**Solar-electric stratospheric airship, 65 m**

**Who needs it**
- Network operators who want broadband over remote country, and agencies that watch for methane leaks and wildfire.
- They need one uncrewed helium airship that stays over one place, above weather and air traffic.

**What it must do**
- Carry 100 kg of payload with a clear view straight down.
- Float at 18 km or higher.
- Hold position against 15 m/s of wind for a full day and the 12-hour night after it.
- Steer at zero airspeed.
- Run a 300 V supply with a rated load of 11 kW.
- Come down on command even if the flight computers and the main supply are dead.

**Where it works**
- Ground to stratosphere: down to -60 °C, strong sun, and air about a tenth as dense as at sea level.
- The sun warms the gas by day, so the pressure swings between night and day.

**What it must fit**
- A hangar 75 m long, 20 m wide and 21 m high, measured over everything fitted.
- A DN 50 helium hose.

**Volume and cost**
- Two ships a year.
- A premium product: performance and gas-tightness come before price, but nothing may need costly tooling.

**Who makes it**
- An airship builder with a fabric-sealing hall and a small metal and wood shop.
- No carbon-fibre lay-up.
- The deburring tumbler takes nothing longer than 300 mm.

**Design reasoning**

## What the height and the wind ask for

Air at 18 km weighs 0.122 kg/m³, and helium takes back 14 % of its lift. A 65 m hull, 16.25 m across, holds about 8,470 m³ and lifts 0.105 × 8,470 = 889 kg there. Every kilogram matters.

For 15 m/s I take air of 0.14 kg/m³ and a drag area of 12.5 m² (0.03 × volume^⅔, an assumption). Drag is 0.5 × 0.14 × 15² × 12.5 = 197 N. At 70 % propeller efficiency that is 4.2 kW at the shaft, or about 5 kW from the bus. Payload and avionics add about 1.2 kW.

## Main choices

| Question | Chosen | Rejected, and why |
|---|---|---|
| Thrust | One gimballed stern propeller | Two flank propellers: two gimbals and gearboxes, hung on soft skin |
| Fins | Three, 120° apart, one on top | Upright cross of four: its lower tip, 9.6 m from the axis, hangs 1.5 m below the belly |
| Gas space | One diaphragm sealed at the equator | A full inner gas bag: about twice the film |
| Hull panels | 36 gores | 48: only 904 mm wide at the bow racks, whose patch needs 1,120 mm. 24: seams stand 70 mm proud of the round instead of 31 mm |
| Motor | 18 N·m through 8:1, about 10 kg | Direct drive: 7.5 times the motor length, about 32 kg |

## A skin that is also the structure

At the ground, helium fills only about a tenth of the hull (910 kg ÷ 1.06 kg/m³ = 860 m³). Air fills the rest and leaves during the climb. A cross bulkhead makes a small bow air space for trim.

All five valves use the same 330 mm poppet over a 300 mm port. The air valves' springs press with 210 N and the helium valves' with 255 N. Over the seal's mean circle of 314 mm that is about 2.7 and 3.3 kPa; the poppets' own weight makes it 2.6 and 3.4, so air escapes first, without power. Fully open, the stronger spring needs about 417 N; the actuator gives 500 N.

At 3.4 kPa the skin carries 3,400 × 8.125 = 28 N per mm of width, or 138 MPa in 0.2 mm fabric. Seams butt, with a 50 mm tape inside and out. Ports sit on straight stretches of the hull line, so their rings lie flat.

## Getting through the night

Nine 8.6 kWh modules store 77.4 kWh: 6.4 kW for 12 hours, against about 6.2 kW needed before battery heating. They weigh 186 kg, so they also balance the ship. With the pod, boxes and feet, about 310 kg hangs 16.5 m ahead of the centre of buoyancy (5,100 kg·m). Fins, stern drive and aft rack pull back with about 5,200 kg·m.

The crown carries 36 modules of 330 W and eight of 165 W: 13.2 kW at best. Each string of four gives 300 V.

## Thrust that can point

A 4.3 m propeller has an ideal efficiency of 85 % at 197 N and 15 m/s; a 3 m one has 75 %. At full power it takes 135 N·m at 600 rpm (8.5 kW, twice what 15 m/s asks), and the geared motor gives 18 × 8 = 144 N·m before gear losses, which may take about 4 %. That leaves 2 %: the loss must be measured cold, and the motor lengthened if it is higher. Thin air cools badly, so the motor housing has 0.45 m² of fins under a shroud with two fans.

| Axis | Needed | Available |
|---|---|---|
| Yaw ±35°, pitch ±25° | Gyroscopic 10.5 kg·m² × 62.8 × 0.175 = 115 N·m, plus 14 kg of propeller at 535 mm, 73 N·m: 188 N·m | 265 N·m rated, 430 peak |
| Rudder ±25° | 16 Pa × 7.7 m² × 0.81 m = 100 N·m, plus about 34 N·m from the rudder's own weight on the two lower fins: 134 N·m | 150 N·m; clutch slips at 250 for ground gusts |
| Propeller | 135 N·m | About 138 N·m after gear losses; gearbox 260 |

Thrust passes through the gimbal's pivot and does not load its motors. The yoke is a closed frame of 12 mm plates, and a bearing carries the far side of each axis. The yaw feet meet the stern ring 748 mm apart, so 430 N·m of pitch torque becomes a couple of 575 N. Yaw torque enters through the lower foot alone, at up to 1.7 kN a screw. Twelve battens spread both into the skin.

## Making two a year without carbon

| Pieces | Material | Process and what it asks |
|---|---|---|
| Gores, tapes, patches, fin skins | Fabric | Cut flat; gores stay straight across |
| Fin ribs, leading edges | Aluminium 5052-H32 | Laser-cut, rolled; each in one thickness |
| Pod, battery boxes, feet | Aluminium 5052-H32 | Laser-cut, folded; long blanks brushed by hand |
| Spars, torque and trailing tubes | Aluminium 6063-T6 | Sawn drawn tube; plugs under bolts |
| Battens | Aluminium 6061-T6 | Square tube bent in temper T4, then aged |
| Stern ring | Aluminium 6061-T6 | Laser-cut plate, drilled |
| Gimbal plates | Aluminium 6061-T6 | Milled, dowelled |
| Housings | Aluminium 6061-T6 | Turned |
| Shafts, hub | Aluminium 7075-T6 | Turned, keyed |
| Blades | Spruce | Carved on both sides |
| Hinge bushes | Acetal | Turned, 0.8 mm play for the cold |
| Radome | Polycarbonate | Drawn over a plug |

Motors, reducers, gearbox, bearings, servos, blowers, cells, radios and screws are bought.

## Power and signals along 65 m

Solar leads run down both flanks to a tracker in the bow pod. A fused contactor on the battery rack feeds a belly trunk to the middle and aft racks. At the stern, motor cables hang in slack loops for both axes. The gimbal's supply passes through the yaw module's hollow shaft, 37 mm in bore. The termination receiver has its own cell and opens both helium valves through relays, past the computers and the bus.

## Building from the keel up

1. Fit valves and blowers to the keel gore on the table, then tape gores up both sides.
2. At the equator, lay in the diaphragm with its bulkheads. Close the crown, then the nose.
3. Bond on handling patches and lace on the solar cape.
4. Pin each finished fin to three pairs of feet and tension its stays.
5. Push ring, battens and gimbal over the tail as one unit. Fit dome, hub and blades.
6. Hang racks and pod, and lay the cables.

For service, battery boxes, rack units and pod unscrew from below, and both drive shafts slide out of the gearbox on their keys.

## Check against the brief

| Target | Verdict |
|---|---|
| 100 kg payload, view down | To be tested: 981 N is only 82 N on average for each of the pod's twelve M5 screws, but its 1.5 mm floor and the bonded patch need a load test. The view down is there, through a 70 mm hole for the imager and a 400 × 300 mm opening behind a radome for the antennas |
| 18 km | **Missed**: 889 kg of lift against a 910 kg budget. The parts may come to about 970 kg, which floats near 17.1 km with the hull under pressure (estimate). Before release the hull must grow until, under pressure, it lifts its weighed parts and the larger battery at 18 km. The hangar has 6.5 m of length and 2.8 m of width to spare; whether that is enough must still be worked out |
| 15 m/s, one day and night | **Missed** when battery heating draws its full 900 W: 6.2 + 0.9 = 7.1 kW against 6.4, on an assumed drag that is still to be tested. Before release the battery must grow until it lasts the night with full heating and the larger hull's drag. By day the cape's 13.2 kW at best exceeds 7.1, but its yield under a low sun is still to be worked out |
| Steering at zero airspeed | Met: 197 N × sin 35° × 34.7 m = 3.9 kN·m |
| 300 V, 11 kW | Met: 37 A through a 60 A contactor; batteries alone last 7 h at this load |
| Descent with computers and supply dead | To be tested with both switched off. The sink rate must be worked out first: with the blowers dead, the air space fills only through their check flaps |
| -60 °C and strong sun | To be tested, drives and valves in a cold chamber. Each degree that the gas warms adds about 40 Pa (8,650 Pa ÷ 217 K at 17.1 km); the swing from night to day needs a sum against the air valves' 2.6 kPa |
| Hangar | Met by this hull, against 75 × 20 × 21 m: 67.3 × 16.7 × 18.2 m with probe, fins and antennas; 68.5 m long and 17.2 m wide with drive and rudders at the ends of their travel |
| DN 50 hose | Met: the coupling on the crown is DN 50, with a 50 mm bore |
| Two a year, no costly tooling | Not shown: simple forms only, but working hours, the radome's plug and the battens' bending have yet to be costed |

The model still has the 65 m hull and the 77.4 kWh battery; the larger hull and battery are not in it yet.

Weak spots that remain:

- Aluminium frames and wooden blades cost height. Carbon would win some back, but this shop can't make it.
- One day's sun does not refill the batteries while the ship fights 15 m/s, so longer flights need calmer air.
- With yaw and pitch both at their ends, the blades' mid-plane passes about 115 mm from the battens, and the leading edge takes up part of that. Turn the propeller by hand there, and at the steel stops, 2° further out in yaw and 2.5° in pitch, before the first run.
- Seamed samples of the fabric must bear several times the skin's load, which is 28 N/mm now and more in a wider hull. Samples and an air test of the hull must prove strength and gas-tightness at that load.

design.py (build123d, millimetres) builds the pieces and their assembly, and ends with product, the parts list, where each made piece names the folder of its shop programs. Its other words: bodies: what moves as one, the first standing still; joins: how the copies of a body hold; joints: a tree, each at 0 in the pose drawn; couples: gears, screws, belts and cables; springs: their two ends; cables: drawn only; order: each copy with the way it comes from, and how far; show: about six seconds of the product at work; stands: false if it is held, hung or bolted down; yearly: how many are made in a year; spec: the ratings, loads, sizes and flows of such a product; drives: what moves each axis; tools: tool points with their payload; balances: it walks, flies, swims or balances. Part 1 of 4:

FILE: design.py
"""Solar-electric stratospheric airship: gored hull, three fins with rudders, gimballed stern propeller."""

from collections import defaultdict, namedtuple
from math import asin, atan2, cos, degrees, hypot, radians, sin, tan

from build123d import *


# ---- Ship. Stations run aft from the nose; angles round the hull run from the crown over the port side.
NOSE_UP = 20
# The hull's side line from the rim of the nose cap: (straight, radius of the arc after it, its angle). Ports and racks sit on the long straights.
NOSE_R, NOSE_SLOPE = 400, 81
HULL = [(7, 2600, 19), (10, 4100, 22.4), (10, 14700, 17.6), (10, 31700, 12.8), (2750, 75000, 6.2), (10, 104000, 3.1), (500, 51000, 0.7), (500, 18000, 1.4),
        (3300, 62000, 2.1), (10, 110000, 7.3), (10, 79000, 4.8), (500, 31000, 4.1), (2850, 10500, 15.1), (40, 4400, 10.8), (40, 1500, 5.5), (10, 0, 0)]
# Each gore is straight across, as it comes off the table, where the ship's gas rounds it
GORES = 36
GORE_ANGLE, KEEL = 360 / GORES, 180
SKIN = 0.2
TAPE_W, TAPE_T, BOND = 50, 0.2, 0.08  # seam tapes and their glue line
TAPE_FROM, TAPE_TO = 0.5, 64760  # the cover tapes start at the nose cap's rim
END_LAP, END_LAP_R = 50, 20  # the gores' ends are turned in, and the caps are sealed on them
SEAL_W, OVER_TAPE = 40, 1  # the diaphragm's tapes and each leg of an angle tape; how far one stands off the skin where it crosses another
BARRIER = 0.1
FILM = 0.1  # of the fins
DIAPHRAGM_GORES, DIAPHRAGM_SCALE, DIAPHRAGM_X = 12, 0.938, 1950
DIAPHRAGM_ANGLE = 180 / DIAPHRAGM_GORES
BULKHEAD_X, TAIL_BULKHEAD_X = 17500, 63800  # air kept ahead of the first trims the nose down; the second is domed, and stays clear of the drive's cables
TAIL_GORES, TAIL_DOME_R, TAIL_DOME_ARC, TAIL_DOME_SLOPE = 12, 1220, 900, 50  # where that dome leaves its flat rim, the radius of its arc, and its slope at the rim
TAIL_ANGLE = 360 / TAIL_GORES
PATCH_T, FOOT_PATCH, FAN_TIP, FAN_END = 0.5, 500, (-200, 150), (380, 360)  # a fan patch's ends as (distance from its ring, width)
WEBBING_W, WEBBING_T, ANCHOR_TAILS, FIN_STRAP_TAIL = 50, 1, (140, 320), 100
D_RING_W, D_RING_L, D_RING_BAR, D_RING_TILT = 64, 47, 6, 20
HANDLING_X, HANDLING_ANGLES = (9000, 24000, 37500, 45700), (90, 270)

# ---- Solar cape
CAPE_FROM, CAPE_TO, CAPE_GORES, CAPE_T, CAPE_MARGIN = 14700, 19550, 4, 0.3, 28  # whole gores to each side of the crown
CAPE_EDGE_W, CAPE_EDGE_OFFSET = 700, 245
MODULES, MODULE_L, MODULE_W, MODULE_EDGE_W, MODULE_T = 4, 1190, 1170, 580, 3
TERMINAL_INSET, STRING_BOX, STRING_BOX_X, COLLECTOR_X = 25, (80, 50, 20), CAPE_FROM - 60, CAPE_FROM - 200  # each strip is one string, fused where it joins a lead round the hull
CABLE_LIFT, LANE = 18, 0.5  # of cables over the skin, and the angle between their lanes

AIR_VALVES_X, BLOWERS_X = {"fore": 12230, "middle": 28630, "aft": 59160}, {"fore": 14430, "main": 29760}
HELIUM_VALVES_X, FILL_X = {"fore": 12700, "aft": 13900}, 13300
LEAD_SIDES, JACK_D, JACK_L = {"fore": -1, "middle": 1, "main": 1, "aft": 1}, 16, 14  # the flank that each lead comes by, and the keyed socket that takes it
PORT_D, PORT_OD, PORT_PCD, PORT_SCREWS, SEAT_T, CLAMP_OD, CLAMP_T, FILL_D = 300, 380, 340, 8, 10, 360, 3, 50
SEAL_T, SEAL_FITTED, POPPET_D, POPPET_T = 3, 2.1, 330, 3
BRIDGE_SPAN, BRIDGE_W, BRIDGE_H, BRIDGE_T, BRIDGE_HOLE = 344, 60, 140, 4, (182, 16)
ROD_D, ROD_L, VALVE_STROKE, ACTUATOR_SCREW = 16, 170, 60, 40
SPRING_D, SPRING_WIRE, SPRING_COILS = 54, 4.5, 11
SPRING_FREE, HELIUM_SPRING_FREE = 205, 222  # 210 and 255 N shut: air leaves at 2,600 Pa, above the swing from night to day, and helium only at 3,400
SPRING_SEAT_T, SPRING_SEAT_H = 2, 10
BLOWER_D, BLOWER_H, BLOWER_FLANGE, BLOWER_EYE, IMPELLER_D = 340, 150, 4, 130, 280  # 220 m/s at the rim gives 2,900 Pa in the air of 17 km
GUARD_PITCH, FLAP_D, FLAP_T, GRID_HOLE, GRID_PITCH = 12, 322, 1, 26, 30

POD_X, POD_Y, POD_L, POD_H, POD_T, POD_R, POD_FEET, POD_SCREWS = 13580, -295, 1650, 400, 1.5, 30, (-740, -200, 350), range(-750, 751, 300)
BATTERY_X, BATTERY_Y, BATTERIES, BATTERY_PITCH, BATTERY_H, BATTERY_FEET = 13400, 185, 9, 206, 280, (-700, -200, 500)  # beside the pod, where they balance fins and drive
BATTERY_SLOTS = BATTERIES + 1  # the last takes the contactor
MIDDLE_RACK_X, MIDDLE_PITCH, MIDDLE_RAIL, MIDDLE_FEET = 32100, 350, 3200, (-875, 875)
AFT_RACK_X, AFT_PITCH, AFT_RAIL, AFT_FEET = 60620, 270, 1900, (-650, 300)
MIDDLE_UNITS = ("Converter 48 V", "Converter 48 V", "Converter 28 V", "Heater controller", "Termination receiver", "Satellite link", "Transponder", "Data recorder", "Satellite link")
AFT_UNITS = ("Converter 28 V", *["Rudder controller"] * 3, "Stern inertial unit", "Converter 48 V", "Propeller inverter")
RACK_UNIT, INVERTER_FIN, INVERTER_FIN_PITCH, INVERTER_FINS = (160, 300, 60), (2, 40), 15, 7  # the case that these share; fins to each side of the socket
RACK_PATCH_L, RACK_PATCH_W, FOOT_STRAP_Y, FOOT_STRAP_TAIL = 450, 410, 80, 90  # every patch reaches 80 or more past its straps
BOW_PATCH_X, BOW_PATCH_L, BOW_PATCH_W, BOW_STRAP_Y = 13315, 1780, 1120, 160  # under pod and batteries together
RACK_FOOT_W, RACK_FOOT_H, RACK_FOOT_B, RACK_FOOT_T, BOW_FOOT_H = 420, 90, 80, 4, 260
BRACE_HOLE, BRACE_X, BRACE_Z = 6, 25, 25  # cords brace the tall feet fore and aft
RAIL_W, RAIL_H, RAIL_Y, FLANGE_Y, RAIL_THREAD = 10, 25, 222, 234, 9.5
POD_SCREW_HOLE = 5.8  # M5 to ISO 273 coarse, since lid and shell meet their rails over 1.5 m
BOX_L, BOX_W, BOX_H, BOX_T, BOX_R, BOX_SCREW, BOX_LIP, LID_T, FOAM = 200, 420, 250, 1, 2, 70, 35, 1, 10
SOCKET_D, SOCKET_H, SOCKET_HOLE, POD_END_T, POD_ENTRY = 24, 25, 30, 20, (-480, -300, -620)
FAN_W, FAN_H, FAN_BORE, FAN_PITCH, POD_VENTS, POD_VENT_DROP = 80, 38, 76.4, 71.5, (-110, 0, 110), 90
RADOME_X, RADOME_H, RADOME_DRAFT, RADOME_BLEND, RADOME_FLANGE, RADOME_T = 200, 110, 25, 95, (430, 350), 2
ARRAY_FACE = (400, 300, 120)  # the opening for the array's elements: length, width, corner
NAVIGATION_ANTENNA_X, CROWN_ANTENNAS = 12200, {"Navigation": (90, 30), "Satellite": (110, 45)}  # diameter, height
BLADE_ANTENNAS, ANTENNA_HOLE, POD_ANTENNA, CRADLE_ANTENNA = {"Command": 50, "Transponder": 85, "Termination": 150}, 13, (475, 0), (0, 180)  # their heights
LENS_D, STROBE_X, UNIT_INSET = 70, -470, 25
# In the pod: (x, y, length, width, height)
POD_UNITS = {"Methane imager": (-660, -70, 220, 200, 280), "Navigation unit": (-660, 110, 200, 110, 80), "Solar tracker": (-240, -70, 260, 200, 260),
             "Pod converter": (-240, 110, 260, 120, 120), "Antenna array": (RADOME_X, 0, 500, 330, 250), "Radio": (630, 0, 260, 320, 180)}
FLIGHT_BOARDS, FLIGHT_BOARD, FLIGHT_HOLES = ((STROBE_X, -100), (STROBE_X, 100)), (80, 110), (70, 100)
BUS_SOCKET, PAYLOAD_SOCKET, VALVE_SOCKET, STROBE_SOCKET, TERMINATION_SOCKET = (-18, 47), (-18, -47), (18, 47), (18, -47), (0, 47)  # on a flight board
BOARD_T, FLIGHT_HOLE, DRIVER_HOLE, STANDOFF_H, STANDOFF_HOLE = 1.6, 3.2, 4.3, 10, 4.2
BOOM_L, BOOM_D, BOOM_BASE_D, BOOM_SOCKET, GUY_R = 1500, 20, 160, 60, 330

FIN_ANGLES = {"top": 0, "port": 120, "starboard": 240}
EDGE_ROOT, EDGE_TIP, EDGE_DEPTH, EDGE_T, EDGE_START = (49300, 5960), (53000, 9590), 230, 0.5, 130
FIN_FEET_X, PIN_H, SPAR_TIP_X = (49900, 52820, 55690), 60, 54600
HINGE_X, TRAILING_X, RUDDER_ROOT_SLOPE = 55850, 57470, -12
RIBS_AT_EDGE, RIBS_AT_HINGE = (6180, 6950, 7830, 8710, 9590), (4720, 5750, 6990, 8230, 9470)
RIB_W, RIB_FLANGE, RIB_T, RIB_R, RIB_END = 84, 30, 0.8, 10, 45
SPAR_D, TORQUE_D, TRAILING_D, TUBE_WALL, TORQUE_WALL, TUBE_END = 60, 60, 20, 1, 1.5, 25
TUBE_PLAY, THIN_TUBE_PLAY, FIT_PLAY = 0.35, 0.2, 0.1  # for adhesive on drawn and painted tube of 60 and of 20; between machined faces
HEM_W, HEM_R, HEM_RISE, HEM_BACK = 30, 1, 0.5, 60
RIB_COLLAR_L, RIB_COLLAR_T, RIB_COLLAR_WALL, RIB_COLLAR_NOTCH = 56, 14, 3, 110
GUSSET_D, GUSSET_T, GUSSET_DROP, GUSSETS_AT = 100, 1.5, 18, (0.26, 0.75)
STAY_HOLE, STAY_SPOT = 5.5, (20, 33)  # each stay is knotted behind a collar on a spar
FIN_FOOT_L, FIN_FOOT_W, FIN_FOOT_T, STAY_ANGLE = 160, 80, 3, 30
ARM_T, ARM_R, EYE_R, ARM_ABOVE_RIB, BUSH_D, BUSH_FLANGE, BUSH_BARB = 12, 38, 43, 60, 66, 3, 0.6
BUSH_PLAY = 0.8  # acetal closes by 0.4 on the tube at -60 C
SERVO_Z, SERVO_D, SERVO_L, SERVO_PCD, SERVO_SPIGOT, SERVO_BOLT, SERVO_JACK, TORQUE_START = 4620, 104, 120, 84, 66, 42, 30, 20
PIN_HOLE, SERVO_HOLE, RUDDER_RANGE = 8.2, 8.1, 25
PLUG_BORE, PLUG_L, SERVO_SHAFT = 38, 44, 36  # what bears the bolts inside the thin tubes

BATTENS, BATTEN, BATTEN_FROM, BATTEN_BEND, BATTEN_HOLES, BATTEN_PLUG_L = 12, 20, 62600, 60, (392, 364), 56
STRAP_W, STRAP_FROM, STRAP_TO, HARNESS_X = 100, 61750, 64380, 58100
RING_OD, RING_ID, RING_T, RING_CABLE_D, RING_CABLE_R, RING_CABLE_ANGLES = 830, 690, 10, 30, 385, (160, 200)
PIVOT_AHEAD, YAW_RANGE, PITCH_RANGE = 125, 35, 25  # ahead of the ring
FOOT_T, FOOT_W, FOOT_SCREWS = 20, 220, (-95, -55, 55, 95)
UPPER_FOOT_W, UPPER_FOOT_SCREWS = 150, (-60, -25, 25, 60)  # the yaw axis is borne at both sides of the ring, so that thrust doesn't twist it

# ---- Gimbal module, along its axis from the reducer's seat
REDUCER_OD, REDUCER_FLANGE, REDUCER_PCD, REDUCER_BODY, REDUCER_DEPTH = 175, 14, 158, 140, 40  # hollow strain wave unit, size 40
OUTPUT_Z, OUTPUT_D, OUTPUT_PCD, OUTPUT_PILOT, OUTPUT_PILOT_L = 30, 118, 88, 70, 2.5
INPUT_Z, INPUT_D, INPUT_PCD, INPUT_SHAFT, INPUT_BORE = -48, 64, 55, 55, 46
REDUCER_RATIO, REDUCER_SCREWS = 100, 12
MODULE_OD, MODULE_END, MODULE_COVER_PCD, MODULE_COVER_T = 127, -166, 121, 4  # 29 are free over the driver board, for its plugs and their leads
STATOR_D, STATOR_Z, STATOR_L, STATOR_BORE, ROTOR_BORE, GIMBAL_WINDING = 115, -85, 25, 87, 72, 6.5  # frameless motor 115 x 25
WEB_Z, WEB_T, BRAKE_D, BRAKE_L, BRAKE_PCD, SPACER_L, LEAD_HOLE = -100, 6, 112, 20, 102, 13, 7
CONNECTOR, CONNECTOR_H, CONNECTOR_SPOT = 16, 16, (42, 0)  # M12 panel socket: its thread, and how far it stands out
CABLE_TUBE_D, CABLE_TUBE_BORE, TUBE_SEAT_D, OUTPUT_FLANGE_T, SPIGOT_D, SPIGOT_L, DRIVER_BORE = 44, 37, 42, 6, 56, 4, 48
ENCODER_D, ENCODER_L, ENCODER_DROP, TUBE_BEARING = 59, 6, 3, (40, 52, 7)  # the ring runs 0.5 from its read head, beside the tube's bearing
YOKE_T, YOKE_R, YOKE_W, YAW_OUTPUT, CHEEK_SCREWS, CHEEK_DOWELS = 12, 92, 110, -360, (-40, 0, 40), (-20, 20)
CHEEK_WINDOW, CHEEK_RAIL, TOP_WINDOW, TOP_WINDOW_Y = (135, 320), 18, 50, 85
IDLER, IDLER_CAP_PCD, IDLER_CAP_T, TRUNNION_FLANGE = (50, 65, 7), 78, 2, 8  # thin-section bearing: bore, outside, width
BUFFER_D, BUFFER_L, BUFFER_STUD, YAW_BUFFER, PITCH_BUFFER, OVERRUN = 24, 22, 12, (108, 32), 105, 2  # steel stops for the drives' peak torque, some degrees beyond each range

# ---- Propeller drive, aft from the gimbal's pivot
CRADLE_Y, CRADLE_L, CRADLE_H, SIDE_T, CRADLE_SCREW, CRADLE_DOWEL, TONGUE_W = 107, 120, 130, 14, 55, 30, 32
MOTOR_PLATE_T, BEARING_PLATE_T, MOTOR_OD, MOTOR_L, MOTOR_PCD, MOTOR_COVER_T = 14, 12, 172, 90, 161, 6
COOLING_D, COOLING_GROOVES, GROOVE_PITCH, GROOVE_W, GROOVE_DEPTH = 214, 15, 5.5, 4, 22  # 0.45 m2 of fins; with two fans they shed 850 W at 100 C in the air of 17 km
SHROUD_L, SHROUD_T, SHROUD_DECK, SHROUD_SKIRT, SHROUD_LIP, SHROUD_GAP, SHROUD_PCD, SHROUD_FANS = 90, 1, 116, 40, 45, 0.5, 136, (-42, 42)
MAIN_STATOR_D, MAIN_STATOR_Z, MAIN_STATOR_L, MAIN_STATOR_BORE, MAIN_ROTOR_BORE, MAIN_WINDING = 150, -144, 50, 116, 98, 8  # frameless motor 150 x 50
MAIN_ROTOR_FLANGE, MAIN_ROTOR_FLANGE_BORE, MAIN_ROTOR_PCD = 5, 78, 88
FRONT_BEARING, REAR_BEARING, FRONT_BEARING_Z, REAR_BEARING_Z = (20, 42, 12), (25, 47, 12), -165, -76  # 6004, 6005
WAVE_WASHER_OD, WAVE_WASHER_ID, WAVE_WASHER_T, WAVE_WASHER_H = 41.6, 35, 0.5, 2  # 4 high when free
RESOLVER_D, RESOLVER_PCD, RESOLVER_L, RESOLVER_BORE, MOTOR_LEAD_R, GLAND = 76, 64, 25, 12, 58, 20
GEARBOX_D, GEARBOX_L, GEARBOX_PCD, GEARBOX_PILOT, GEARBOX_IN, GEARBOX_OUT, GEARBOX_RATIO = 120, 110, 100, 80, 19, 30, 8
END_FLOAT = 0.3  # both shafts slide into the gearbox on their keys, and come out again for service
INNER_BEARING, OUTER_BEARING, SUPPORT_START, SUPPORT_END = (40, 68, 15), (35, 62, 14), 68, 460  # 7008 and 7007, back to back
SUPPORT_FLANGE, SUPPORT_PCD, SUPPORT_PILOT, SUPPORT_D, SUPPORT_NECK, SUPPORT_BORE = 116, 100, 80, 78, 72, 55
DOME_Z, DOME_FLAT, DOME_ANGLE, DOME_T, COLLAR_D, COLLAR_T, DOME_PCD = 328, 60, 42, 1, 110, 10, 94
HUB_D, HUB_FLANGE_D, HUB_FLANGE_T, HUB_BOSS, SLEEVE_L, STAR_T, STAR_W, WASHER_T = 80, 210, 14, 56, 3, 6, 80, 5
SHAFT_THREAD = (12, 27)  # in the shaft's end, and its depth
SEAT_PRESS, LIGHT_PRESS, SEAT_PLAY = 0.04, 0.015, 0.03  # bearing seats in aluminium, which shrinks more than the rings at -60 C
ROTOR_SHRINK = 0.07  # the gimbal's magnet rings stay centred in that cold
STATOR_SHRINK = 0.2  # the motor's housing still grips and cools its stator when it runs hot
# Keys to DIN 6885: (width, height, length, depth in the shaft, middle)
MOTOR_KEY, SHAFT_KEY, HUB_KEY, ROTOR_KEY = (6, 6, 20, 3.5, -44), (8, 7, 32, 4, 31), (10, 8, 50, 5, 520), (4, 4, 50, 2.5, -86)

BLADES, BLADE_Z, BLADE_DOWN = 3, 535, 0
TENON_FROM, TENON_TO, TENON_W, TENON_T, TENON_BOLTS, TENON_BOLT_Y, TENON_HOLE = 32, 164, 80, 40, (88, 144), 22, 8.2
# (radius, chord, thickness, pitch angle)
BLADE = [(390, 250, 39, 37), (640, 310, 33, 32), (890, 310, 28, 27.5), (1140, 282, 23, 23.5), (1390, 243, 19, 20.5), (1640, 199, 15, 18), (1890, 150, 12, 16), (2150, 90, 8, 15)]
BLADE_LIE = 24  # the pitch angle of the plane that the blade is carved in

# ---- Screws: thread: (pitch, tap drill, clearance hole, head, key)
THREADS = {3: (0.5, 2.5, 3.4, 5.5, 2.5), 4: (0.7, 3.3, 4.5, 7, 3), 5: (0.8, 4.2, 5.5, 8.5, 4), 6: (1, 5, 6.6, 10, 5), 8: (1.25, 6.8, 9, 13, 6), 12: (1.75, 10.2, 13.5, 18, 10),
           CONNECTOR: (1.5, 14.5), GLAND: (1.5, 18.5)}
DOWEL, DOWEL_L, DOWEL_IN, DOWEL_TIGHT, DOWEL_FREE = 6, 16, 10, 5.98, 6.02  # a dowel is pressed into an edge, and slips into the plate that it meets
LEAD_IN, CLINCH_HOLE, BALL_PLAY = 0.5, 5.4, 0.1
EDGE_BREAK = 0.3

# ---- Sizes that follow
POPPET_Z = SEAT_T + SEAL_FITTED
BRIDGE_TOP = SEAT_T + BRIDGE_H
SPRING_Z = POPPET_Z + POPPET_T + SPRING_SEAT_T
SPRING_FITTED = BRIDGE_TOP - BRIDGE_T - SPRING_SEAT_T - SPRING_Z
RAIL_TOP = -PATCH_T - RACK_FOOT_H
RAIL_Z = RAIL_TOP - RAIL_H
LID_Z = RAIL_Z - LID_T
BRAKE_Z = WEB_Z - BRAKE_L
DRIVER_Z = BRAKE_Z - SPACER_L
ENCODER_Z = DRIVER_Z - BOARD_T - ENCODER_DROP  # the shoulder that the ring lies on
MODULE_FACE = MODULE_END - MODULE_COVER_T
TUBE_BEARING_Z = MODULE_FACE + 2.5
CABLE_TUBE_END = MODULE_FACE - 2
PITCH_SEAT = CRADLE_Y + OUTPUT_FLANGE_T + OUTPUT_Z
CHEEK_Y = PITCH_SEAT - REDUCER_FLANGE  # the cheeks' outer faces
CHEEK_H = REDUCER_FLANGE - OUTPUT_Z - YAW_OUTPUT  # from the pitch axis to the yoke's base and to its top
FOOT_TOP = YAW_OUTPUT - OUTPUT_FLANGE_T
UPPER_FOOT_TOP = CHEEK_H + YOKE_T + CHEEK_Y - CRADLE_Y  # the same trunnion serves both axes
MOTOR_Z = -CRADLE_L / 2 - MOTOR_PLATE_T
COVER_Z = MOTOR_Z - MOTOR_L
MOTOR_FACE = COVER_Z - MOTOR_COVER_T
FINS_END = COVER_Z + (COOLING_GROOVES + 1) * GROOVE_PITCH - GROOVE_W
SHROUD_Z = MOTOR_FACE - SHROUD_T + SHROUD_L / 2
GEARBOX_END = GEARBOX_L - CRADLE_L / 2 + 2
SUPPORT_Z = CRADLE_L / 2 + BEARING_PLATE_T
SHOULDER_Z = SUPPORT_END - OUTER_BEARING[2] - SLEEVE_L
STAR_Z = BLADE_Z - TENON_T / 2 - STAR_T
HUB_END = BLADE_Z + TENON_T / 2 + STAR_T
UP = (Align.CENTER, Align.CENTER, Align.MIN)
DOWN = (Align.CENTER, Align.CENTER, Align.MAX)
FLIP = Rot(180, 0, 0)
X, Y, Z = Vector(1, 0, 0), Vector(0, 1, 0), Vector(0, 0, 1)


# ======== Features that many pieces share

def circle_of(diameter, count, start=0):
    return [(diameter / 2 * cos(radians(start + 360 * k / count)), diameter / 2 * sin(radians(start + 360 * k / count))) for k in range(count)]


def corners_of(x, y):
    return [(-x, -y), (x, -y), (x, y), (-x, y)]


def clear(thread):
    return THREADS[thread][2]


def tapped(plane, spots, thread, depth):
    """Blind threads below a plane, with the tap drill running on past them."""
    pitch, drill = THREADS[thread][:2]
    with Locations(plane), Locations(*spots):
        Cylinder(thread / 2, depth, align=DOWN, mode=Mode.SUBTRACT)
        Cylinder(drill / 2, depth + 2 * pitch, align=DOWN, mode=Mode.SUBTRACT)


def holes(plane, spots, diameter, depth):
    with Locations(plane), Locations(*spots):
        Cylinder(diameter / 2, depth, align=DOWN, mode=Mode.SUBTRACT)


def seat(plane, diameter, depth, at=(0, 0)):
    """A bore below a plane, with its lead-in."""
    with Locations(plane), Locations(at):
        Cylinder(diameter / 2, depth, align=DOWN, mode=Mode.SUBTRACT)
        Cone(diameter / 2 - LEAD_IN, diameter / 2 + LEAD_IN, 2 * LEAD_IN, align=DOWN, mode=Mode.SUBTRACT)


def top(z):
    return Plane.XY.offset(z)


def bottom(z):
    """A plane that looks down; its y runs the other way."""
    return Plane((0, 0, z), x_dir=(1, 0, 0), z_dir=(0, 0, -1))


def edge_of(way, distance, thickness):
    """The middle of a plate's edge: z looks out of it, and x runs along it."""
    return Plane(way * distance + Z * thickness / 2, x_dir=Z.cross(way), z_dir=way)


def butt_joint(edge, screws, dowels):
    """Threads and reamed dowel holes along an edge."""
    tapped(edge, [(at, 0) for at in screws], 6, 15)
    holes(edge, [(at, 0) for at in dowels], DOWEL_TIGHT, DOWEL_IN + 1)


def turned(outside, bore=(), edge=LEAD_IN):
    """Half section of a turned piece from its outside and its bore, each z, diameter, z, diameter, ..., z. Outer corners are chamfered."""
    def line(steps):
        return [(steps[k] / 2, z) for k in range(1, len(steps), 2) for z in (steps[k - 1], steps[k + 1])]

    points, outline = line(outside) + line(bore or (outside[0], 0, outside[-1]))[::-1], []
    for before, here, after in zip(points[-1:] + points, points, points[1:] + points[:1]):
        a, b = Vector(here) - Vector(before), Vector(after) - Vector(here)
        if edge and here[0] > 0 and a.cross(b).Z > 0 and min(a.length, b.length) > 2 * edge:
            outline += [Vector(here) - a.normalized() * edge, Vector(here) + b.normalized() * edge]
        else:
            outline.append(Vector(here))
    with BuildSketch(Plane.XZ) as half:
        Polygon(*outline, align=None)
    return half.sketch


def folded(plane, points, thickness, radii):
    """Section of folded sheet from its middle line and the inside radii of its corners."""
    points = [Vector(p) for p in points]
    ways = [(b - a).normalized() for a, b in zip(points, points[1:])]
    lefts = [Vector(-w.Y, w.X) * thickness / 2 for w in ways]
    with BuildSketch(plane) as section:
        with BuildLine():
            for side in (1, -1):
                last = points[0] + lefts[0] * side
                for k, radius in enumerate(radii):
                    turn = radians(ways[k].get_angle(ways[k + 1]))
                    corner = points[k + 1] + (lefts[k] + lefts[k + 1]) * side / (1 + cos(turn))
                    reach = (radius + thickness * (ways[k].cross(ways[k + 1]).Z * side < 0)) * tan(turn / 2)
                    Line(last, corner - ways[k] * reach)
                    last = TangentArc(corner - ways[k] * reach, corner + ways[k + 1] * reach, tangent=ways[k]) @ 1
                Line(last, points[-1] + lefts[-1] * side)
            for k in (0, -1):
                Line(points[k] + lefts[k], points[k] - lefts[k])
        make_face()
    return section.sketch


def hat(plane, width, height, reach, thickness, radius, crown_radius=None):
    """A hat section that hangs from z = 0: flanges out to reach, crown at -height."""
    t, y = thickness / 2, (width - thickness) / 2
    points = [(-reach, -t), (-y, -t), (-y, t - height), (y, t - height), (y, -t), (reach, -t)]
    return folded(plane, points, thickness, (radius, crown_radius or radius, crown_radius or radius, radius))


def make_plate(outside, thickness, bore=0, spots=(), hole=0):
    """A flat disc or ring with a pattern of holes."""
    with BuildPart() as plate:
        Cylinder(outside / 2, thickness, align=UP)
        if bore:
            Hole(bore / 2)
        if spots:
            holes(top(thickness), spots, hole, thickness)
    return plate.part


def break_rims(ring):
    """The ring with its outside and its bore chamfered on both faces."""
    with BuildPart() as broken:
        add(ring)
        chamfer(broken.edges().filter_by(GeomType.CIRCLE).sort_by(SortBy.RADIUS)[-4:], EDGE_BREAK)
    return broken.part


def make_tube(diameter, wall, length, cross_hole=0, at=0):
    with BuildPart() as tube:
        Cylinder(diameter / 2, length, align=UP)
        Hole(diameter / 2 - wall)
        if cross_hole:
            with Locations(Plane.XZ), Locations((0, at)):
                Cylinder(cross_hole / 2, 2 * diameter, mode=Mode.SUBTRACT)
    return tube.part


def key_seat(diameter, key):
    """A keyway on the shaft's +x side."""
    width, _, length, depth, middle = key
    with BuildSketch(Plane.YZ.offset(diameter / 2 - depth)) as outline, Locations((0, middle)):
        SlotOverall(length, width, rotation=90)
    return outline.sketch


def keyway_to(diameter, key):
    """How far the hub's keyway reaches from the axis."""
    return diameter / 2 - key[3] + key[1] + 0.3


def hub_keyway(diameter, key, start, end):
    with Locations((0, 0, start)):
        Box(keyway_to(diameter, key), key[0], end - start, align=(Align.MIN, Align.CENTER, Align.MIN), mode=Mode.SUBTRACT)


def make_key(diameter, key):
    with BuildPart() as piece:
        extrude(key_seat(diameter, key), amount=key[1])
    return piece.part


def jack(at, way):
    """Adds the keyed socket that stands out of a bought unit's wall."""
    with Locations(Plane(Vector(at) - way, z_dir=way)):
        Cylinder(JACK_D / 2, JACK_L + 1, align=UP)


def make_panel(length, width, thickness, corner=10):
    with BuildPart() as panel:
        with BuildSketch():
            RectangleRounded(length, width, corner)
        extrude(amount=thickness)
    return panel.part


Axis2 = namedtuple("Axis2", "at way")  # a line in a plane


def through(a, b):
    return Axis2(Vector(a), (Vector(b) - Vector(a)).normalized())


def left_of(line):
    return Vector(-line.way.Y, line.way.X)


def beside(line, distance):
    return Axis2(line.at + left_of(line) * distance, line.way)


def crossing(a, b):
    return a.at + a.way * ((b.at - a.at).cross(b.way).Z / a.way.cross(b.way).Z)


def reach_to(line, other):
    return (crossing(line, other) - line.at).dot(line.way)


def make_strap(span, rise, tails):
    """Webbing along x over something of that span and height. Both tails are sewn to a patch, so that no bond is peeled."""
    t, x = WEBBING_T / 2, span / 2 + WEBBING_T
    with BuildPart() as strap:
        line = [(-x - rise - tails[0], t), (-x - rise, t), (-x, rise + t), (x, rise + t), (x + rise, t), (x + rise + tails[1], t)]
        extrude(folded(Plane.XZ, line, WEBBING_T, [WEBBING_T] * 4), amount=WEBBING_W / 2, both=True)
    return strap.part


# ======== The hull's line

Leg = namedtuple("Leg", "x r slope size turn")  # a straight of that length, or an arc of that radius


def along(leg, part, lift=0):
    """Station, radius and slope at a part of a leg, lifted off the skin."""
    slope = leg.slope - leg.turn * part
    if leg.turn:
        x, r = leg.x + leg.size * (sin(leg.slope) - sin(slope)), leg.r + leg.size * (cos(slope) - cos(leg.slope))
    else:
        x, r = leg.x + leg.size * part * cos(slope), leg.r + leg.size * part * sin(slope)
    return x - lift * sin(slope), r + lift * cos(slope), slope


def chain(start, rows):
    legs = []
    for straight, radius, turn in rows:
        legs.append(Leg(*start, straight, 0))
        if radius:
            legs.append(Leg(*along(legs[-1], 1), radius, radians(turn)))
        start = along(legs[-1], 1)
    return legs


MERIDIAN = chain((0, NOSE_R - END_LAP, radians(90)), [(END_LAP, END_LAP_R, 90 - NOSE_SLOPE), *HULL])
STERN_X, STERN_R, STERN_SLOPE = along(MERIDIAN[-1], 1)
DIAPHRAGM = [Leg(DIAPHRAGM_X + leg.x * DIAPHRAGM_SCALE, leg.r * DIAPHRAGM_SCALE, leg.slope, leg.size * DIAPHRAGM_SCALE, leg.turn) for leg in MERIDIAN]
DIAPHRAGM[-1:] = chain(DIAPHRAGM[-1][:3], [(DIAPHRAGM[-1].size, END_LAP_R, 90 + degrees(STERN_SLOPE)), (END_LAP, 0, 0)])


def seam_line(legs, angle, lift, inset):
    """The line along a seam, for a flat tape whose edges lie inset from it on the lifted skin."""
    half = radians(angle / 2)

    def moved(x, r, _=0):
        return Vector(x, (r - inset * sin(half)) / cos(half))

    points, reaches = [moved(*along(legs[0], 0, lift))], [0]
    for arc in legs[1::2]:
        x, r, slope = along(arc, 0, lift)
        reach = (arc.size + lift) * tan(arc.turn / 2)
        points.append(moved(x + reach * cos(slope), r + reach * sin(slope)))
        reaches.append(sum((moved(*along(arc, end, lift)) - points[-1]).length for end in (0, 1)) / 2)
    points.append(moved(*along(legs[-1], 1, lift)))
    sides = [b - a for a, b in zip(points, points[1:])]
    slopes = [atan2(side.Y, side.X) for side in sides]
    turns = [a - b for a, b in zip(slopes, slopes[1:])] + [0]
    rows = [(side.length - a - b, turn and b / tan(turn / 2), degrees(turn)) for side, a, b, turn in zip(sides, reaches, reaches[1:] + [0], turns)]
    return chain((points[0].X, points[0].Y, slopes[0]), rows)


def part_at(leg, x):
    if x <= leg.x or x >= along(leg, 1)[0]:
        return float(x > leg.x)
    return (leg.slope - asin(sin(leg.slope) - (x - leg.x) / leg.size)) / leg.turn if leg.turn else (x - leg.x) / (leg.size * cos(leg.slope))


def station(x, legs=MERIDIAN, lift=0):
    """Radius and slope of the lifted line where it passes a station."""
    lifted = [Leg(*along(leg, 0, lift), leg.size + lift * bool(leg.turn), leg.turn) for leg in legs]
    leg = [leg for leg in lifted if leg.x <= x][-1]
    return along(leg, part_at(leg, x))[1:]


def on_hull(x, angle=0, lift=0):
    """A place on the skin: x aft, z outward."""
    r, slope = station(x)
    return Rot(angle, 0, 0) * Pos(x, 0, r) * Rot(0, -degrees(slope), 0) * Pos(0, 0, lift)


def run_of(legs, lift, start, end):
    """The lifted line between two stations, as edges."""
    edges = []
    for leg in legs:
        a, b = (0, 1) if start is None else (part_at(leg, start), part_at(leg, end or 1e6))
        if b > a:
            points = [(*along(leg, part, lift)[:2], 0) for part in (a, (a + b) / 2, b)]
            edges.append(Edge.make_three_point_arc(*points) if leg.turn else Edge.make_line(*points[::2]))
    return edges


def band(legs, lift, thickness, start=None, end=None):
    """Lengthwise section of something that lies on a line."""
    inner, outer = run_of(legs, lift, start, end), run_of(legs, lift + thickness, start, end)
    with BuildSketch(Plane.XZ) as section:
        with BuildLine():
            add(inner + outer)
            Line(inner[0] @ 0, outer[0] @ 0)
            Line(inner[-1] @ 1, outer[-1] @ 1)
        make_face()
    return section.sketch


def sector(angle, margin=0):
    """Cross section of the room between two seams."""
    half, far = radians(angle / 2), 9000
    with BuildSketch(Plane.YZ.offset(-100)) as wedge:
        Polygon((0, margin / tan(half)), (far * tan(half) - margin, far), (margin - far * tan(half), far), align=None)
    return wedge.sketch


BATTEN_LINE = MERIDIAN + [Leg(STERN_X, STERN_R, STERN_SLOPE, BATTEN_BEND - PATCH_T, radians(90) + STERN_SLOPE)]
BATTEN_LINE.append(Leg(*along(BATTEN_LINE[-1], 1), along(BATTEN_LINE[-1], 1)[1] - RING_ID / 2, 0))
RING_X = BATTEN_LINE[-1].x + PATCH_T - RING_T  # the ring's front face
TAIL_RIM_R = station(TAIL_BULKHEAD_X)[0]
TAIL_DOME = chain((TAIL_BULKHEAD_X, TAIL_RIM_R, radians(-90)), [(TAIL_RIM_R - TAIL_DOME_R, -END_LAP_R, -TAIL_DOME_SLOPE), (10, TAIL_DOME_ARC, TAIL_DOME_SLOPE), (END_LAP, 0, 0)])


# ======== Hull

def make_gore(ports=(), fill=None):
    with BuildPart() as gore:
        extrude(band(MERIDIAN, -SKIN, SKIN), amount=1000, both=True)
        extrude(sector(GORE_ANGLE), amount=STERN_X + 200, mode=Mode.INTERSECT)
        for x in ports:
            holes(on_hull(x, lift=1), [(0, 0)], PORT_D, 2)
            holes(on_hull(x, lift=1), PORT_SPOTS, clear(4), 2)
        if fill:
            holes(on_hull(fill, lift=1), [(0, 0)], FILL_D, 2)
    return gore.part


def make_keel_gore():
    return make_gore([*AIR_VALVES_X.values(), *BLOWERS_X.values()])


def make_crown_gore():
    return make_gore(HELIUM_VALVES_X.values(), FILL_X)


INNER_SEAM, OUTER_SEAM = seam_line(MERIDIAN, GORE_ANGLE, -SKIN, TAPE_W / 2), seam_line(MERIDIAN, GORE_ANGLE, 0, 0)
DIAPHRAGM_SEAM = seam_line(DIAPHRAGM, DIAPHRAGM_ANGLE, -BARRIER, SEAL_W / 2)
# What a bulkhead's hem lies on, by turns: (line, lift)
HULL_WALL, DIAPHRAGM_WALL = ((MERIDIAN, -SKIN), (INNER_SEAM, -BOND - TAPE_T)), ((DIAPHRAGM, -BARRIER), (DIAPHRAGM_SEAM, -BOND - TAPE_T))


def make_seam_tape():
    with BuildPart() as tape:
        extrude(band(INNER_SEAM, -BOND - TAPE_T, TAPE_T, -1, TAPE_TO), amount=TAPE_W / 2, both=True)
    return tape.part


def make_cover_tape():
    with BuildPart() as tape:
        extrude(band(OUTER_SEAM, BOND / 2, TAPE_T, TAPE_FROM, TAPE_TO), amount=TAPE_W / 2, both=True)
    return tape.part


def make_nose_cap():
    with BuildPart() as cap:
        with BuildSketch():
            RegularPolygon(NOSE_R, GORES, major_radius=False, rotation=GORE_ANGLE / 2)
        extrude(amount=2 * SKIN)  # doubled laminate
    return cap.part


def wall_sides(wall, x, way, first=0, last=360 - GORE_ANGLE / 2, pitch=GORE_ANGLE / 2):
    """A bulkhead's sides on gores and tapes between two angles: a line each, and how far the wall leans outward, going aft (way 1) or forward (-1)."""
    sides = []
    for k in range(round((last - first) / pitch) + 1):
        (legs, lift), normal = wall[k % 2], X.rotate(Axis.Z, first + k * pitch)
        root, tip = (station(at, legs, lift)[0] for at in (x, x + way * SEAL_W))
        sides.append((Axis2(normal * root, Z.cross(normal)), atan2(tip - root, SEAL_W)))
    return sides


def ballonet_sides(x):
    pitch, under_skirt = DIAPHRAGM_ANGLE / 2, (Axis2(-Y * BARRIER, -X), 0)
    return [*wall_sides(HULL_WALL, x, 1, 180, 360), under_skirt, *wall_sides(DIAPHRAGM_WALL, x, 1, pitch, 180 - pitch, pitch), under_skirt]


def within(sides, inset=0, z=0):
    """The outline inside a bulkhead's sides, at a distance z from it."""
    edges = [beside(line, inset / cos(lean) - z * tan(lean)) for line, lean in sides]
    with BuildSketch(top(z)) as outline:
        Polygon(*[crossing(a, b) for a, b in zip(edges, edges[1:] + edges[:1])], align=None)
    return outline.sketch


def make_angle_tape(sides):
    """Bias tape all round a corner: one leg is sealed to a bulkhead on z = 0, the other to every gore and tape of the wall."""
    with BuildPart() as tape:
        loft([within(sides), within(sides, 0, SEAL_W)], ruled=True)
        loft([within(sides, TAPE_T, TAPE_T), within(sides, TAPE_T, SEAL_W)], ruled=True, mode=Mode.SUBTRACT)
        extrude(within(sides, SEAL_W), amount=TAPE_T, mode=Mode.SUBTRACT)
    return tape.part


def make_tail_bulkhead():
    """The dome's flat middle, sealed on the ends of its gores."""
    with BuildPart() as bulkhead:
        with BuildSketch():
            RegularPolygon(TAIL_DOME[-1].r, TAIL_GORES, major_radius=False, rotation=TAIL_ANGLE / 2)
        extrude(amount=SKIN)
    return bulkhead.part


def make_tail_gore():
    """The dome pulls along the hull's skin, and not across the battens. Its flat rim lies between the two angle tapes."""
    with BuildPart() as gore:
        extrude(band(TAIL_DOME, 0, SKIN), amount=500, both=True)
        extrude(sector(TAIL_ANGLE), amount=STERN_X, mode=Mode.INTERSECT)
        extrude(Plane.YZ * within(wall_sides(HULL_WALL, TAIL_BULKHEAD_X + SKIN, 1)), amount=STERN_X, dir=X, mode=Mode.INTERSECT)
    return gore.part


def make_tail_gore_tape():
    """Seals a seam of the dome, up to the front angle tape."""
    with BuildPart() as tape:
        extrude(Rot(-TAIL_ANGLE / 2, 0, 0) * band(TAIL_DOME, -TAPE_T, TAPE_T), amount=500, both=True)
        Box(STERN_X, SEAL_W, TAIL_RIM_R, align=Align.MIN, mode=Mode.INTERSECT)
        extrude(Rot(TAIL_ANGLE / 2, 0, 0) * (Plane.YZ * within(wall_sides(HULL_WALL, TAIL_BULKHEAD_X, -1), SEAL_W)), amount=STERN_X, dir=X, mode=Mode.INTERSECT)
        mirror(about=Plane.XZ)
    return tape.part


def make_front_tail_tape():
    return make_angle_tape(wall_sides(HULL_WALL, TAIL_BULKHEAD_X, -1))


def make_rear_tail_tape():
    """With a tape on each side, the tail bulkhead pulls on the hull in shear."""
    return make_angle_tape(wall_sides(HULL_WALL, TAIL_BULKHEAD_X + SKIN, 1))


def make_ballonet_bulkhead():
    """Parts the fore from the aft air space. It is sealed from widths of film"""
    with BuildPart() as bulkhead:
        extrude(within(ballonet_sides(BULKHEAD_X)), amount=BARRIER)
    return bulkhead.part


def make_ballonet_tape():
    return make_angle_tape(ballonet_sides(BULKHEAD_X + BARRIER))


def make_diaphragm_gore():
    with BuildPart() as gore:
        extrude(band(DIAPHRAGM, -BARRIER, BARRIER), amount=1200, both=True)
        extrude(sector(DIAPHRAGM_ANGLE), amount=STERN_X, mode=Mode.INTERSECT)
    return gore.part


def make_diaphragm_tape():
    with BuildPart() as tape:
        extrude(band(DIAPHRAGM_SEAM, -BOND - TAPE_T, TAPE_T), amount=SEAL_W / 2, both=True)
    return tape.part


def make_diaphragm_cap(radius):
    with BuildPart() as cap:
        with BuildSketch():
            RegularPolygon(radius, 2 * DIAPHRAGM_GORES, major_radius=False)
            Rectangle(3 * radius, 2 * radius, align=(Align.CENTER, Align.MIN), mode=Mode.INTERSECT)
        extrude(amount=BARRIER)
    return cap.part


def make_diaphragm_nose():
    return make_diaphragm_cap(DIAPHRAGM[1].r)


def make_diaphragm_tail():
    return make_diaphragm_cap(DIAPHRAGM[-1].r)


def plan_of(*edges):
    """The face between a side line and its mirror image."""
    with BuildSketch() as plan:
        with BuildLine():
            add(edges)
            Polyline(edges[-1] @ 1, ((edges[-1] @ 1).X, 0), ((edges[0] @ 0).X, 0), edges[0] @ 0)
        make_face()
        mirror(about=Plane.XZ)
    return plan.sketch


def equator(inset=0):
    """The hull's inside from nose cap to tail bulkhead. At both ends it stands off, over the tapes that it crosses."""
    tail, lift = TAIL_BULKHEAD_X - inset, -SKIN - inset
    bow, flank = run_of(MERIDIAN[3:4], lift - OVER_TAPE, None, None), run_of(MERIDIAN[5:], lift, 0, TAIL_BULKHEAD_X - 2 * END_LAP)
    corner = Vector(tail - OVER_TAPE, station(tail - OVER_TAPE, lift=lift - OVER_TAPE)[0])
    dome = run_of(TAIL_DOME[1:], -inset, None, None)
    ramps = [Edge.make_line(*ends) for ends in (((inset, NOSE_R - 2 * END_LAP), bow[0] @ 0), (bow[0] @ 1, flank[0] @ 0), (flank[-1] @ 1, corner), (corner, dome[0] @ 0),
                                                (dome[-1] @ 1, dome[-1] @ 1 + (SKIN, -END_LAP)))]
    return plan_of(ramps[0], *bow, ramps[1], *flank, *ramps[2:4], *dome, ramps[4])


def make_diaphragm_skirt():
    """One ring between the diaphragm and the hull's equator. It is sealed from widths of film"""
    with BuildPart() as skirt:
        extrude(equator(), amount=BARRIER, dir=Z)
        foot = plan_of(*run_of(DIAPHRAGM[1:-1], BARRIER, None, None))
        extrude(scale(foot, (1, 1 / cos(radians(DIAPHRAGM_ANGLE / 2)), 1), about=(0, 0, 0), mode=Mode.PRIVATE), amount=BARRIER, dir=Z, mode=Mode.SUBTRACT)
    return skirt.part


def make_outer_skirt_tape():
    """Seals the skirt to both equator gores, the nose cap and the tail bulkhead's dome."""
    with BuildPart() as tape:
        extrude(equator(), amount=SEAL_W, dir=Z)
        extrude(Pos(0, 0, TAPE_T) * equator(TAPE_T), amount=SEAL_W, dir=Z, mode=Mode.SUBTRACT)
        extrude(equator(SEAL_W), amount=TAPE_T, dir=Z, mode=Mode.SUBTRACT)
    return tape.part


def make_inner_skirt_tape():
    """Seals the skirt to the diaphragm's lowest gores and to both of its caps."""
    first, last = DIAPHRAGM[0], DIAPHRAGM[-1]
    line = [first._replace(r=-SEAL_W, size=first.size + first.r + SEAL_W), *DIAPHRAGM[1:-1], last._replace(size=last.r + SEAL_W)]
    with BuildPart() as tape:
        for width, height in ((TAPE_T, SEAL_W), (SEAL_W, TAPE_T)):
            with BuildPart():
                extrude(Rot(DIAPHRAGM_ANGLE / 2 - 90, 0, 0) * band(line, BARRIER, width), amount=1200, both=True)
                Box(2 * STERN_X, STERN_X, height, align=Align.MIN, mode=Mode.INTERSECT)
        mirror(about=Plane.XZ)
    return tape.part


def make_fan_patch():
    with BuildPart() as patch:
        with BuildSketch() as outline:
            Polygon(*[(x, side * width / 2) for (x, width), side in ((FAN_TIP, -1), (FAN_END, -1), (FAN_END, 1), (FAN_TIP, 1))], align=None)
            fillet(outline.vertices(), 40)
        extrude(amount=PATCH_T)
    return patch.part


def make_foot_patch():
    return make_panel(FOOT_PATCH, FOOT_PATCH, PATCH_T, 40)


def make_angle(length, width, height, thickness, hole):
    """A foot along +y with an upright lug that tapers to an eye at that height; the lug's free face is y = 0."""
    t = thickness / 2
    with BuildPart() as angle:
        extrude(folded(Plane.YZ, [(width, t), (t, t), (t, height + 3 * hole)], thickness, [thickness]), amount=length / 2, both=True)
        with BuildSketch(Plane.XZ):
            Polygon((-length / 2, 0), (length / 2, 0), (length / 2, 8 * thickness), (2 * hole, height + 2 * hole), (-2 * hole, height + 2 * hole), (-length / 2, 8 * thickness), align=None)
            with Locations((0, height)):
                Circle(hole / 2, mode=Mode.SUBTRACT)
        extrude(amount=width, both=True, mode=Mode.INTERSECT)
    return angle.part


def make_anchor_ring():
    """A D whose straight bar lies along y; its bow points to -x."""
    r, corner = D_RING_W / 2, D_RING_BAR
    with BuildPart() as ring:
        with BuildLine():
            bar = FilletPolyline((r - D_RING_L, -r), (0, -r), (0, r), (r - D_RING_L, r), radius=corner)
            ThreePointArc(bar @ 1, (-D_RING_L, 0), bar @ 0)
        with BuildSketch(Plane.XZ):
            Circle(D_RING_BAR / 2)
        sweep()
    return ring.part


def make_anchor_strap():
    return make_strap(D_RING_BAR / 3, D_RING_BAR, ANCHOR_TAILS)


def make_cape_strip():
    with BuildPart() as strip:
        extrude(band(MERIDIAN, 0, CAPE_T, CAPE_FROM, CAPE_TO), amount=1000, both=True)
        extrude(sector(GORE_ANGLE, CAPE_MARGIN), amount=STERN_X, mode=Mode.INTERSECT)
    return strip.part


def make_cape_edge():
    with BuildPart() as strip:
        extrude(band(MERIDIAN, 0, CAPE_T, CAPE_FROM, CAPE_TO), amount=CAPE_EDGE_W / 2, both=True)
    return strip.part


def make_string_box():
    with BuildPart() as box:
        Box(*STRING_BOX, align=UP)
        chamfer(box.edges().group_by(Axis.Z)[-1], 3)
    return box.part


def make_crown_antenna(name):
    diameter, height = CROWN_ANTENNAS[name]
    with BuildPart() as antenna:
        Cylinder(diameter / 2, height, align=UP)
        fillet(antenna.edges().sort_by(Axis.Z)[-1], height - JACK_D - 4)
        jack((0, diameter / 2, JACK_D / 2 + 2), Y)
    return antenna.part


def make_boom_base():
    with BuildPart() as base:
        revolve(turned((0, BOOM_BASE_D, 4, BOOM_D + 10, BOOM_SOCKET), (0, BOOM_D - 4, 4, BOOM_D + THIN_TUBE_PLAY, BOOM_SOCKET)))
    return base.part


def make_boom():
    return make_tube(BOOM_D, TUBE_WALL, BOOM_L)


def make_air_probe():
    with BuildPart() as probe:
        revolve(turned((-40, BOOM_D - 2 * TUBE_WALL - THIN_TUBE_PLAY, 0, 32, 260, 12, 450)))
        for z, plane in ((110, Plane.XZ), (190, Plane.YZ)):  # flow vanes
            with BuildSketch(plane), Locations((0, z)):
                Trapezoid(320, 50, 50)
            extrude(amount=1.5, both=True)
    return probe.part


# ======== Ports, valves and blowers

PORT_SPOTS = circle_of(PORT_PCD, PORT_SCREWS, 180 / PORT_SCREWS)
BRIDGE_SPOTS = corners_of(*BRIDGE_HOLE)
ACTUATOR_SPOTS = [(-ACTUATOR_SCREW, 0), (ACTUATOR_SCREW, 0)]
ACTUATOR_JACK, BLOWER_JACK, FILL_JACK = (28, 24), (BLOWER_D / 2, BLOWER_H / 2), (FILL_D / 2 + 7, 25)  # y and z


def port_seat_blank():
    """Bonded to the gore. The clamp's threads are blind, so that no gas follows them."""
    with BuildPart() as ring:
        add(make_plate(PORT_OD, SEAT_T, PORT_D, BRIDGE_SPOTS, 5))
        tapped(bottom(0), PORT_SPOTS, 4, 6)
    return ring.part


def make_port_seat():
    return break_rims(port_seat_blank())


def make_port_clamp():
    return make_plate(CLAMP_OD, CLAMP_T, PORT_D, PORT_SPOTS, clear(4))


def make_flap_grid():
    """A blower's clamp, which also carries the shut flap."""
    rows = range(-PORT_D // GRID_PITCH, PORT_D // GRID_PITCH)
    spots = [(GRID_PITCH * (k + row % 2 / 2), GRID_PITCH * row * sin(radians(60))) for row in rows for k in rows]
    with BuildPart() as grid:
        add(make_plate(CLAMP_OD, CLAMP_T, 0, PORT_SPOTS, clear(4)))
        holes(top(CLAMP_T), [spot for spot in spots if hypot(*spot) < (PORT_D - GRID_HOLE) / 2 + 1], GRID_HOLE, CLAMP_T)
    return grid.part


def make_poppet():
    return make_plate(POPPET_D, POPPET_T, clear(6))


def make_poppet_seal():
    return make_plate(POPPET_D - 4, SEAL_T, PORT_D + 2)


def make_valve_bridge():
    """Built as it lies in the brake: its feet are z = 0 and its crown is below."""
    with BuildPart() as bridge:
        extrude(hat(Plane.XZ, BRIDGE_SPAN, BRIDGE_H, PORT_OD / 2 - 2, BRIDGE_T, BRIDGE_T), amount=BRIDGE_W / 2, both=True)
        holes(top(0), BRIDGE_SPOTS + ACTUATOR_SPOTS, clear(5), BRIDGE_H)
        Hole(ROD_D / 2 + 0.5)
    return bridge.part


def make_spring_seat():
    with BuildPart() as cup:
        revolve(turned((0, SPRING_D + 2, SPRING_SEAT_T, SPRING_D - 2 * SPRING_WIRE - 1, SPRING_SEAT_H), (0, ROD_D + 0.5, SPRING_SEAT_H)))
    return cup.part

def make_valve_spring():
    return make_tube(SPRING_D, SPRING_WIRE, SPRING_FITTED)


def make_actuator_case():
    with BuildPart() as case:
        with BuildSketch():
            RectangleRounded(110, 2 * ACTUATOR_JACK[0], 12)
        extrude(amount=48)
        jack((0, *ACTUATOR_JACK), Y)
        Cylinder(14, 105, align=UP)
        holes(bottom(0), [(0, 0)], ROD_D + 0.1, 100)
        holes(bottom(0), ACTUATOR_SPOTS, 5, 12)
    return case.part


def make_actuator_rod():
    with BuildPart() as rod:
        Cylinder(ROD_D / 2, ROD_L, align=UP)
        holes(bottom(0), [(0, 0)], 6, 18)
    return rod.part


def make_blower_case():
    """Air comes in by the eye on top, and is turned down into the port."""
    with BuildPart() as case:
        revolve(turned((0, PORT_OD, BLOWER_FLANGE, BLOWER_D, BLOWER_H), (0, PORT_D, BLOWER_FLANGE, BLOWER_D - 4, BLOWER_H - 2, BLOWER_EYE, BLOWER_H), edge=0))
        with Locations((0, 0, 20)):
            Cylinder(55, 100, align=UP)  # motor
            Cylinder(6, 120, align=UP)
            with PolarLocations((BLOWER_D - 2) / 4, 5):
                Box((BLOWER_D - 2) / 2, 3, 60, align=UP)  # guide vanes
        with BuildSketch(top(BLOWER_H)):  # finger guard
            with GridLocations(GUARD_PITCH, 1, BLOWER_EYE // GUARD_PITCH, 1):
                Rectangle(2, BLOWER_D)
            Circle(BLOWER_EYE / 2 + 1, mode=Mode.INTERSECT)
        extrude(amount=-2)
        jack((0, *BLOWER_JACK), Y)
        holes(top(BLOWER_FLANGE), BRIDGE_SPOTS, clear(5), BLOWER_FLANGE)
    return case.part


def make_blower_impeller():
    with BuildPart() as impeller:
        revolve(turned((121, IMPELLER_D, 124, 30, 144), (121, 12.1, 141, 0, 144), edge=0))
        with Locations((0, 0, 123)), PolarLocations(95, 9):
            Box(92, 2, 23, rotation=(0, 0, 30), align=UP)  # swept-back blades
    return impeller.part


def make_check_flap():
    """Bonded along its middle, so that both halves lift."""
    return make_plate(FLAP_D, FLAP_T)


def make_fill_coupling():
    with BuildPart() as coupling:
        revolve(turned((0, 140, 3, FILL_D + 14, 45, FILL_D + 24, 70), (0, FILL_D, 60, 0, 70), edge=0))
        jack((0, *FILL_JACK), Y)
    return coupling.part


# ======== Racks and bow pod; z points up to the hull

def spread(count, pitch):
    return [(k - (count - 1) / 2) * pitch for k in range(count)]


def box_screws(count, pitch):
    return [x + side * BOX_SCREW for x in spread(count, pitch) for side in (-1, 1)]


def on_rails(stations):
    return [(x, side * RAIL_Y) for x in stations for side in (-1, 1)]


def case_spots(length, width):
    return corners_of(length / 2 - UNIT_INSET, width / 2 - UNIT_INSET)


def unit_spots(name):
    x, y, length, width, _ = POD_UNITS[name]
    return [(x + a, y + b) for a, b in case_spots(length, width)]


# length, feet, screws below
RAILS = {"Pod": (POD_L, POD_FEET, POD_SCREWS), "Battery": (BATTERY_SLOTS * BATTERY_PITCH, BATTERY_FEET, box_screws(BATTERY_SLOTS, BATTERY_PITCH)),
         "Middle": (MIDDLE_RAIL, MIDDLE_FEET, box_screws(len(MIDDLE_UNITS), MIDDLE_PITCH)), "Aft": (AFT_RAIL, AFT_FEET, box_screws(len(AFT_UNITS), AFT_PITCH))}
FLIGHT_SPOTS = corners_of(FLIGHT_HOLES[0] / 2, FLIGHT_HOLES[1] / 2)
STANDOFF_SPOTS = [(x + a, y + b) for x, y in FLIGHT_BOARDS for a, b in FLIGHT_SPOTS]
BOX_SPOTS, RACK_UNIT_SPOTS = on_rails(box_screws(1, 0)), case_spots(*RACK_UNIT[:2])
BOX_ROOM = (BOX_L - 2 * BOX_T - 2 * FOAM, BOX_W - 2 * BOX_T - 2 * FOAM, BATTERY_H - BOX_T - 2 * FOAM)
BOX_WALL_L = BOX_L - 4 * BOX_R  # clear of the lips' bends


def make_rack_patch():
    return make_panel(RACK_PATCH_L, RACK_PATCH_W, PATCH_T, 40)


def make_bow_patch():
    return make_panel(BOW_PATCH_L, BOW_PATCH_W, PATCH_T, 150)


def make_rack_foot(height=RACK_FOOT_H):
    """Its flanges are z = 0 and its crown, which lies on a patch, is below."""
    with BuildPart() as foot:
        extrude(hat(Plane.YZ, RACK_FOOT_W, height, FLANGE_Y, RACK_FOOT_T, RACK_FOOT_T), amount=RACK_FOOT_B / 2, both=True)
        holes(top(0), on_rails([0]), clear(5), RACK_FOOT_T)
    return foot.part


def make_bow_foot():
    with BuildPart() as foot:
        add(make_rack_foot(BOW_FOOT_H))
        holes(Plane.XZ.offset(FLANGE_Y), [(side * BRACE_X, z) for side in (-1, 1) for z in (-BRACE_Z, BRACE_Z - BOW_FOOT_H)], BRACE_HOLE, 2 * FLANGE_Y)
    return foot.part


def make_foot_strap():
    """Slings a foot's crown."""
    return make_strap(RACK_FOOT_B, RACK_FOOT_T, [FOOT_STRAP_TAIL] * 2)


def make_rail(rack):
    length, feet, screws = RAILS[rack]
    with BuildPart() as rail:
        Box(length, RAIL_W, RAIL_H, align=UP)
        tapped(top(RAIL_H), [(x, 0) for x in feet], 5, RAIL_THREAD)
        tapped(bottom(0), [(x, 0) for x in screws], 5, RAIL_THREAD)
    return rail.part


def make_unit_cradle():
    """Open at both ends, so that the unit sheds its heat."""
    with BuildPart() as cradle:
        extrude(hat(Plane.YZ, BOX_W, BOX_H, FLANGE_Y, BOX_T, BOX_R), amount=BOX_L / 2, both=True)
        holes(top(0), BOX_SPOTS + RACK_UNIT_SPOTS, clear(5), BOX_H)
        holes(top(0), [CRADLE_ANTENNA], ANTENNA_HOLE, BOX_H)
    return cradle.part


def lips(z, way):
    """Adds a sheet whose middle lies at z, with a lip fore and aft that keeps a battery in."""
    x = (BOX_L - BOX_T) / 2
    extrude(folded(Plane.XZ, [(-x, z + way * BOX_LIP), (-x, z), (x, z), (x, z + way * BOX_LIP)], BOX_T, (BOX_R, BOX_R)), amount=BOX_W / 2 - FOAM, both=True)


def make_battery_cradle():
    with BuildPart() as cradle:
        extrude(hat(Plane.YZ, BOX_W, BATTERY_H, FLANGE_Y, BOX_T, BOX_R), amount=BOX_WALL_L / 2, both=True)
        lips(BOX_T / 2 - BATTERY_H, 1)
        holes(top(0), BOX_SPOTS, clear(5), BOX_T)
    return cradle.part


def make_lid(length, screws, screw_hole, entries):
    with BuildPart() as lid:
        add(make_panel(length, 2 * FLANGE_Y, LID_T, 4))
        holes(top(LID_T), on_rails(screws), screw_hole, LID_T)
        holes(top(LID_T), [(x, 0) for x in entries], SOCKET_HOLE, LID_T)
    return lid.part


def make_battery_lid():
    with BuildPart() as lid:
        lips(LID_T / 2, -1)
        Hole(SOCKET_HOLE / 2)
        add(make_lid(BOX_WALL_L, box_screws(1, 0), clear(5), [0]))
    return lid.part


def make_foam_wrap(span, width, height, socket=False):
    """A U of foam round a battery, standing on z = 0."""
    x = (span + FOAM) / 2
    with BuildPart() as wrap:
        extrude(folded(Plane.XZ, [(-x, height), (-x, FOAM / 2), (x, FOAM / 2), (x, height)], FOAM, (FOAM, FOAM)), amount=width / 2, both=True)
        if socket:
            Hole(SOCKET_HOLE / 2)
    return wrap.part


def make_lower_foam():
    return make_foam_wrap(BOX_ROOM[0], BOX_ROOM[1], BATTERY_H - 2 * BOX_T - BOX_R)


def make_upper_foam():
    return make_foam_wrap(BOX_ROOM[1], BOX_ROOM[0], BATTERY_H - 2 * BOX_T - BOX_R, socket=True)


def make_unit(length, width, height, screwed=True):
    """A bought module in its case, with its socket on top."""
    with BuildPart() as unit:
        Box(length, width, height, align=UP)
        chamfer(unit.edges(), 7)
        Cylinder(SOCKET_D / 2, height + SOCKET_H, align=UP)
        if screwed:
            holes(bottom(0), case_spots(length, width), 5, 12)
    return unit.part


def make_inverter():
    """Its fins stand in the air that passes through the cradle."""
    length, width, height = RACK_UNIT
    with BuildPart() as inverter:
        add(make_unit(*RACK_UNIT))
        with Locations(*[(0, side * 0.3 * width, height) for side in (-1, 1)]), GridLocations(1, INVERTER_FIN_PITCH, 1, INVERTER_FINS):
            Box(length - 20, *INVERTER_FIN, align=UP)
    return inverter.part


def array_outline(grow=0):
    length, width, corner = ARRAY_FACE
    with BuildSketch() as outline:
        RectangleRounded(length + 2 * grow, width + 2 * grow, corner + grow)
    return outline.sketch
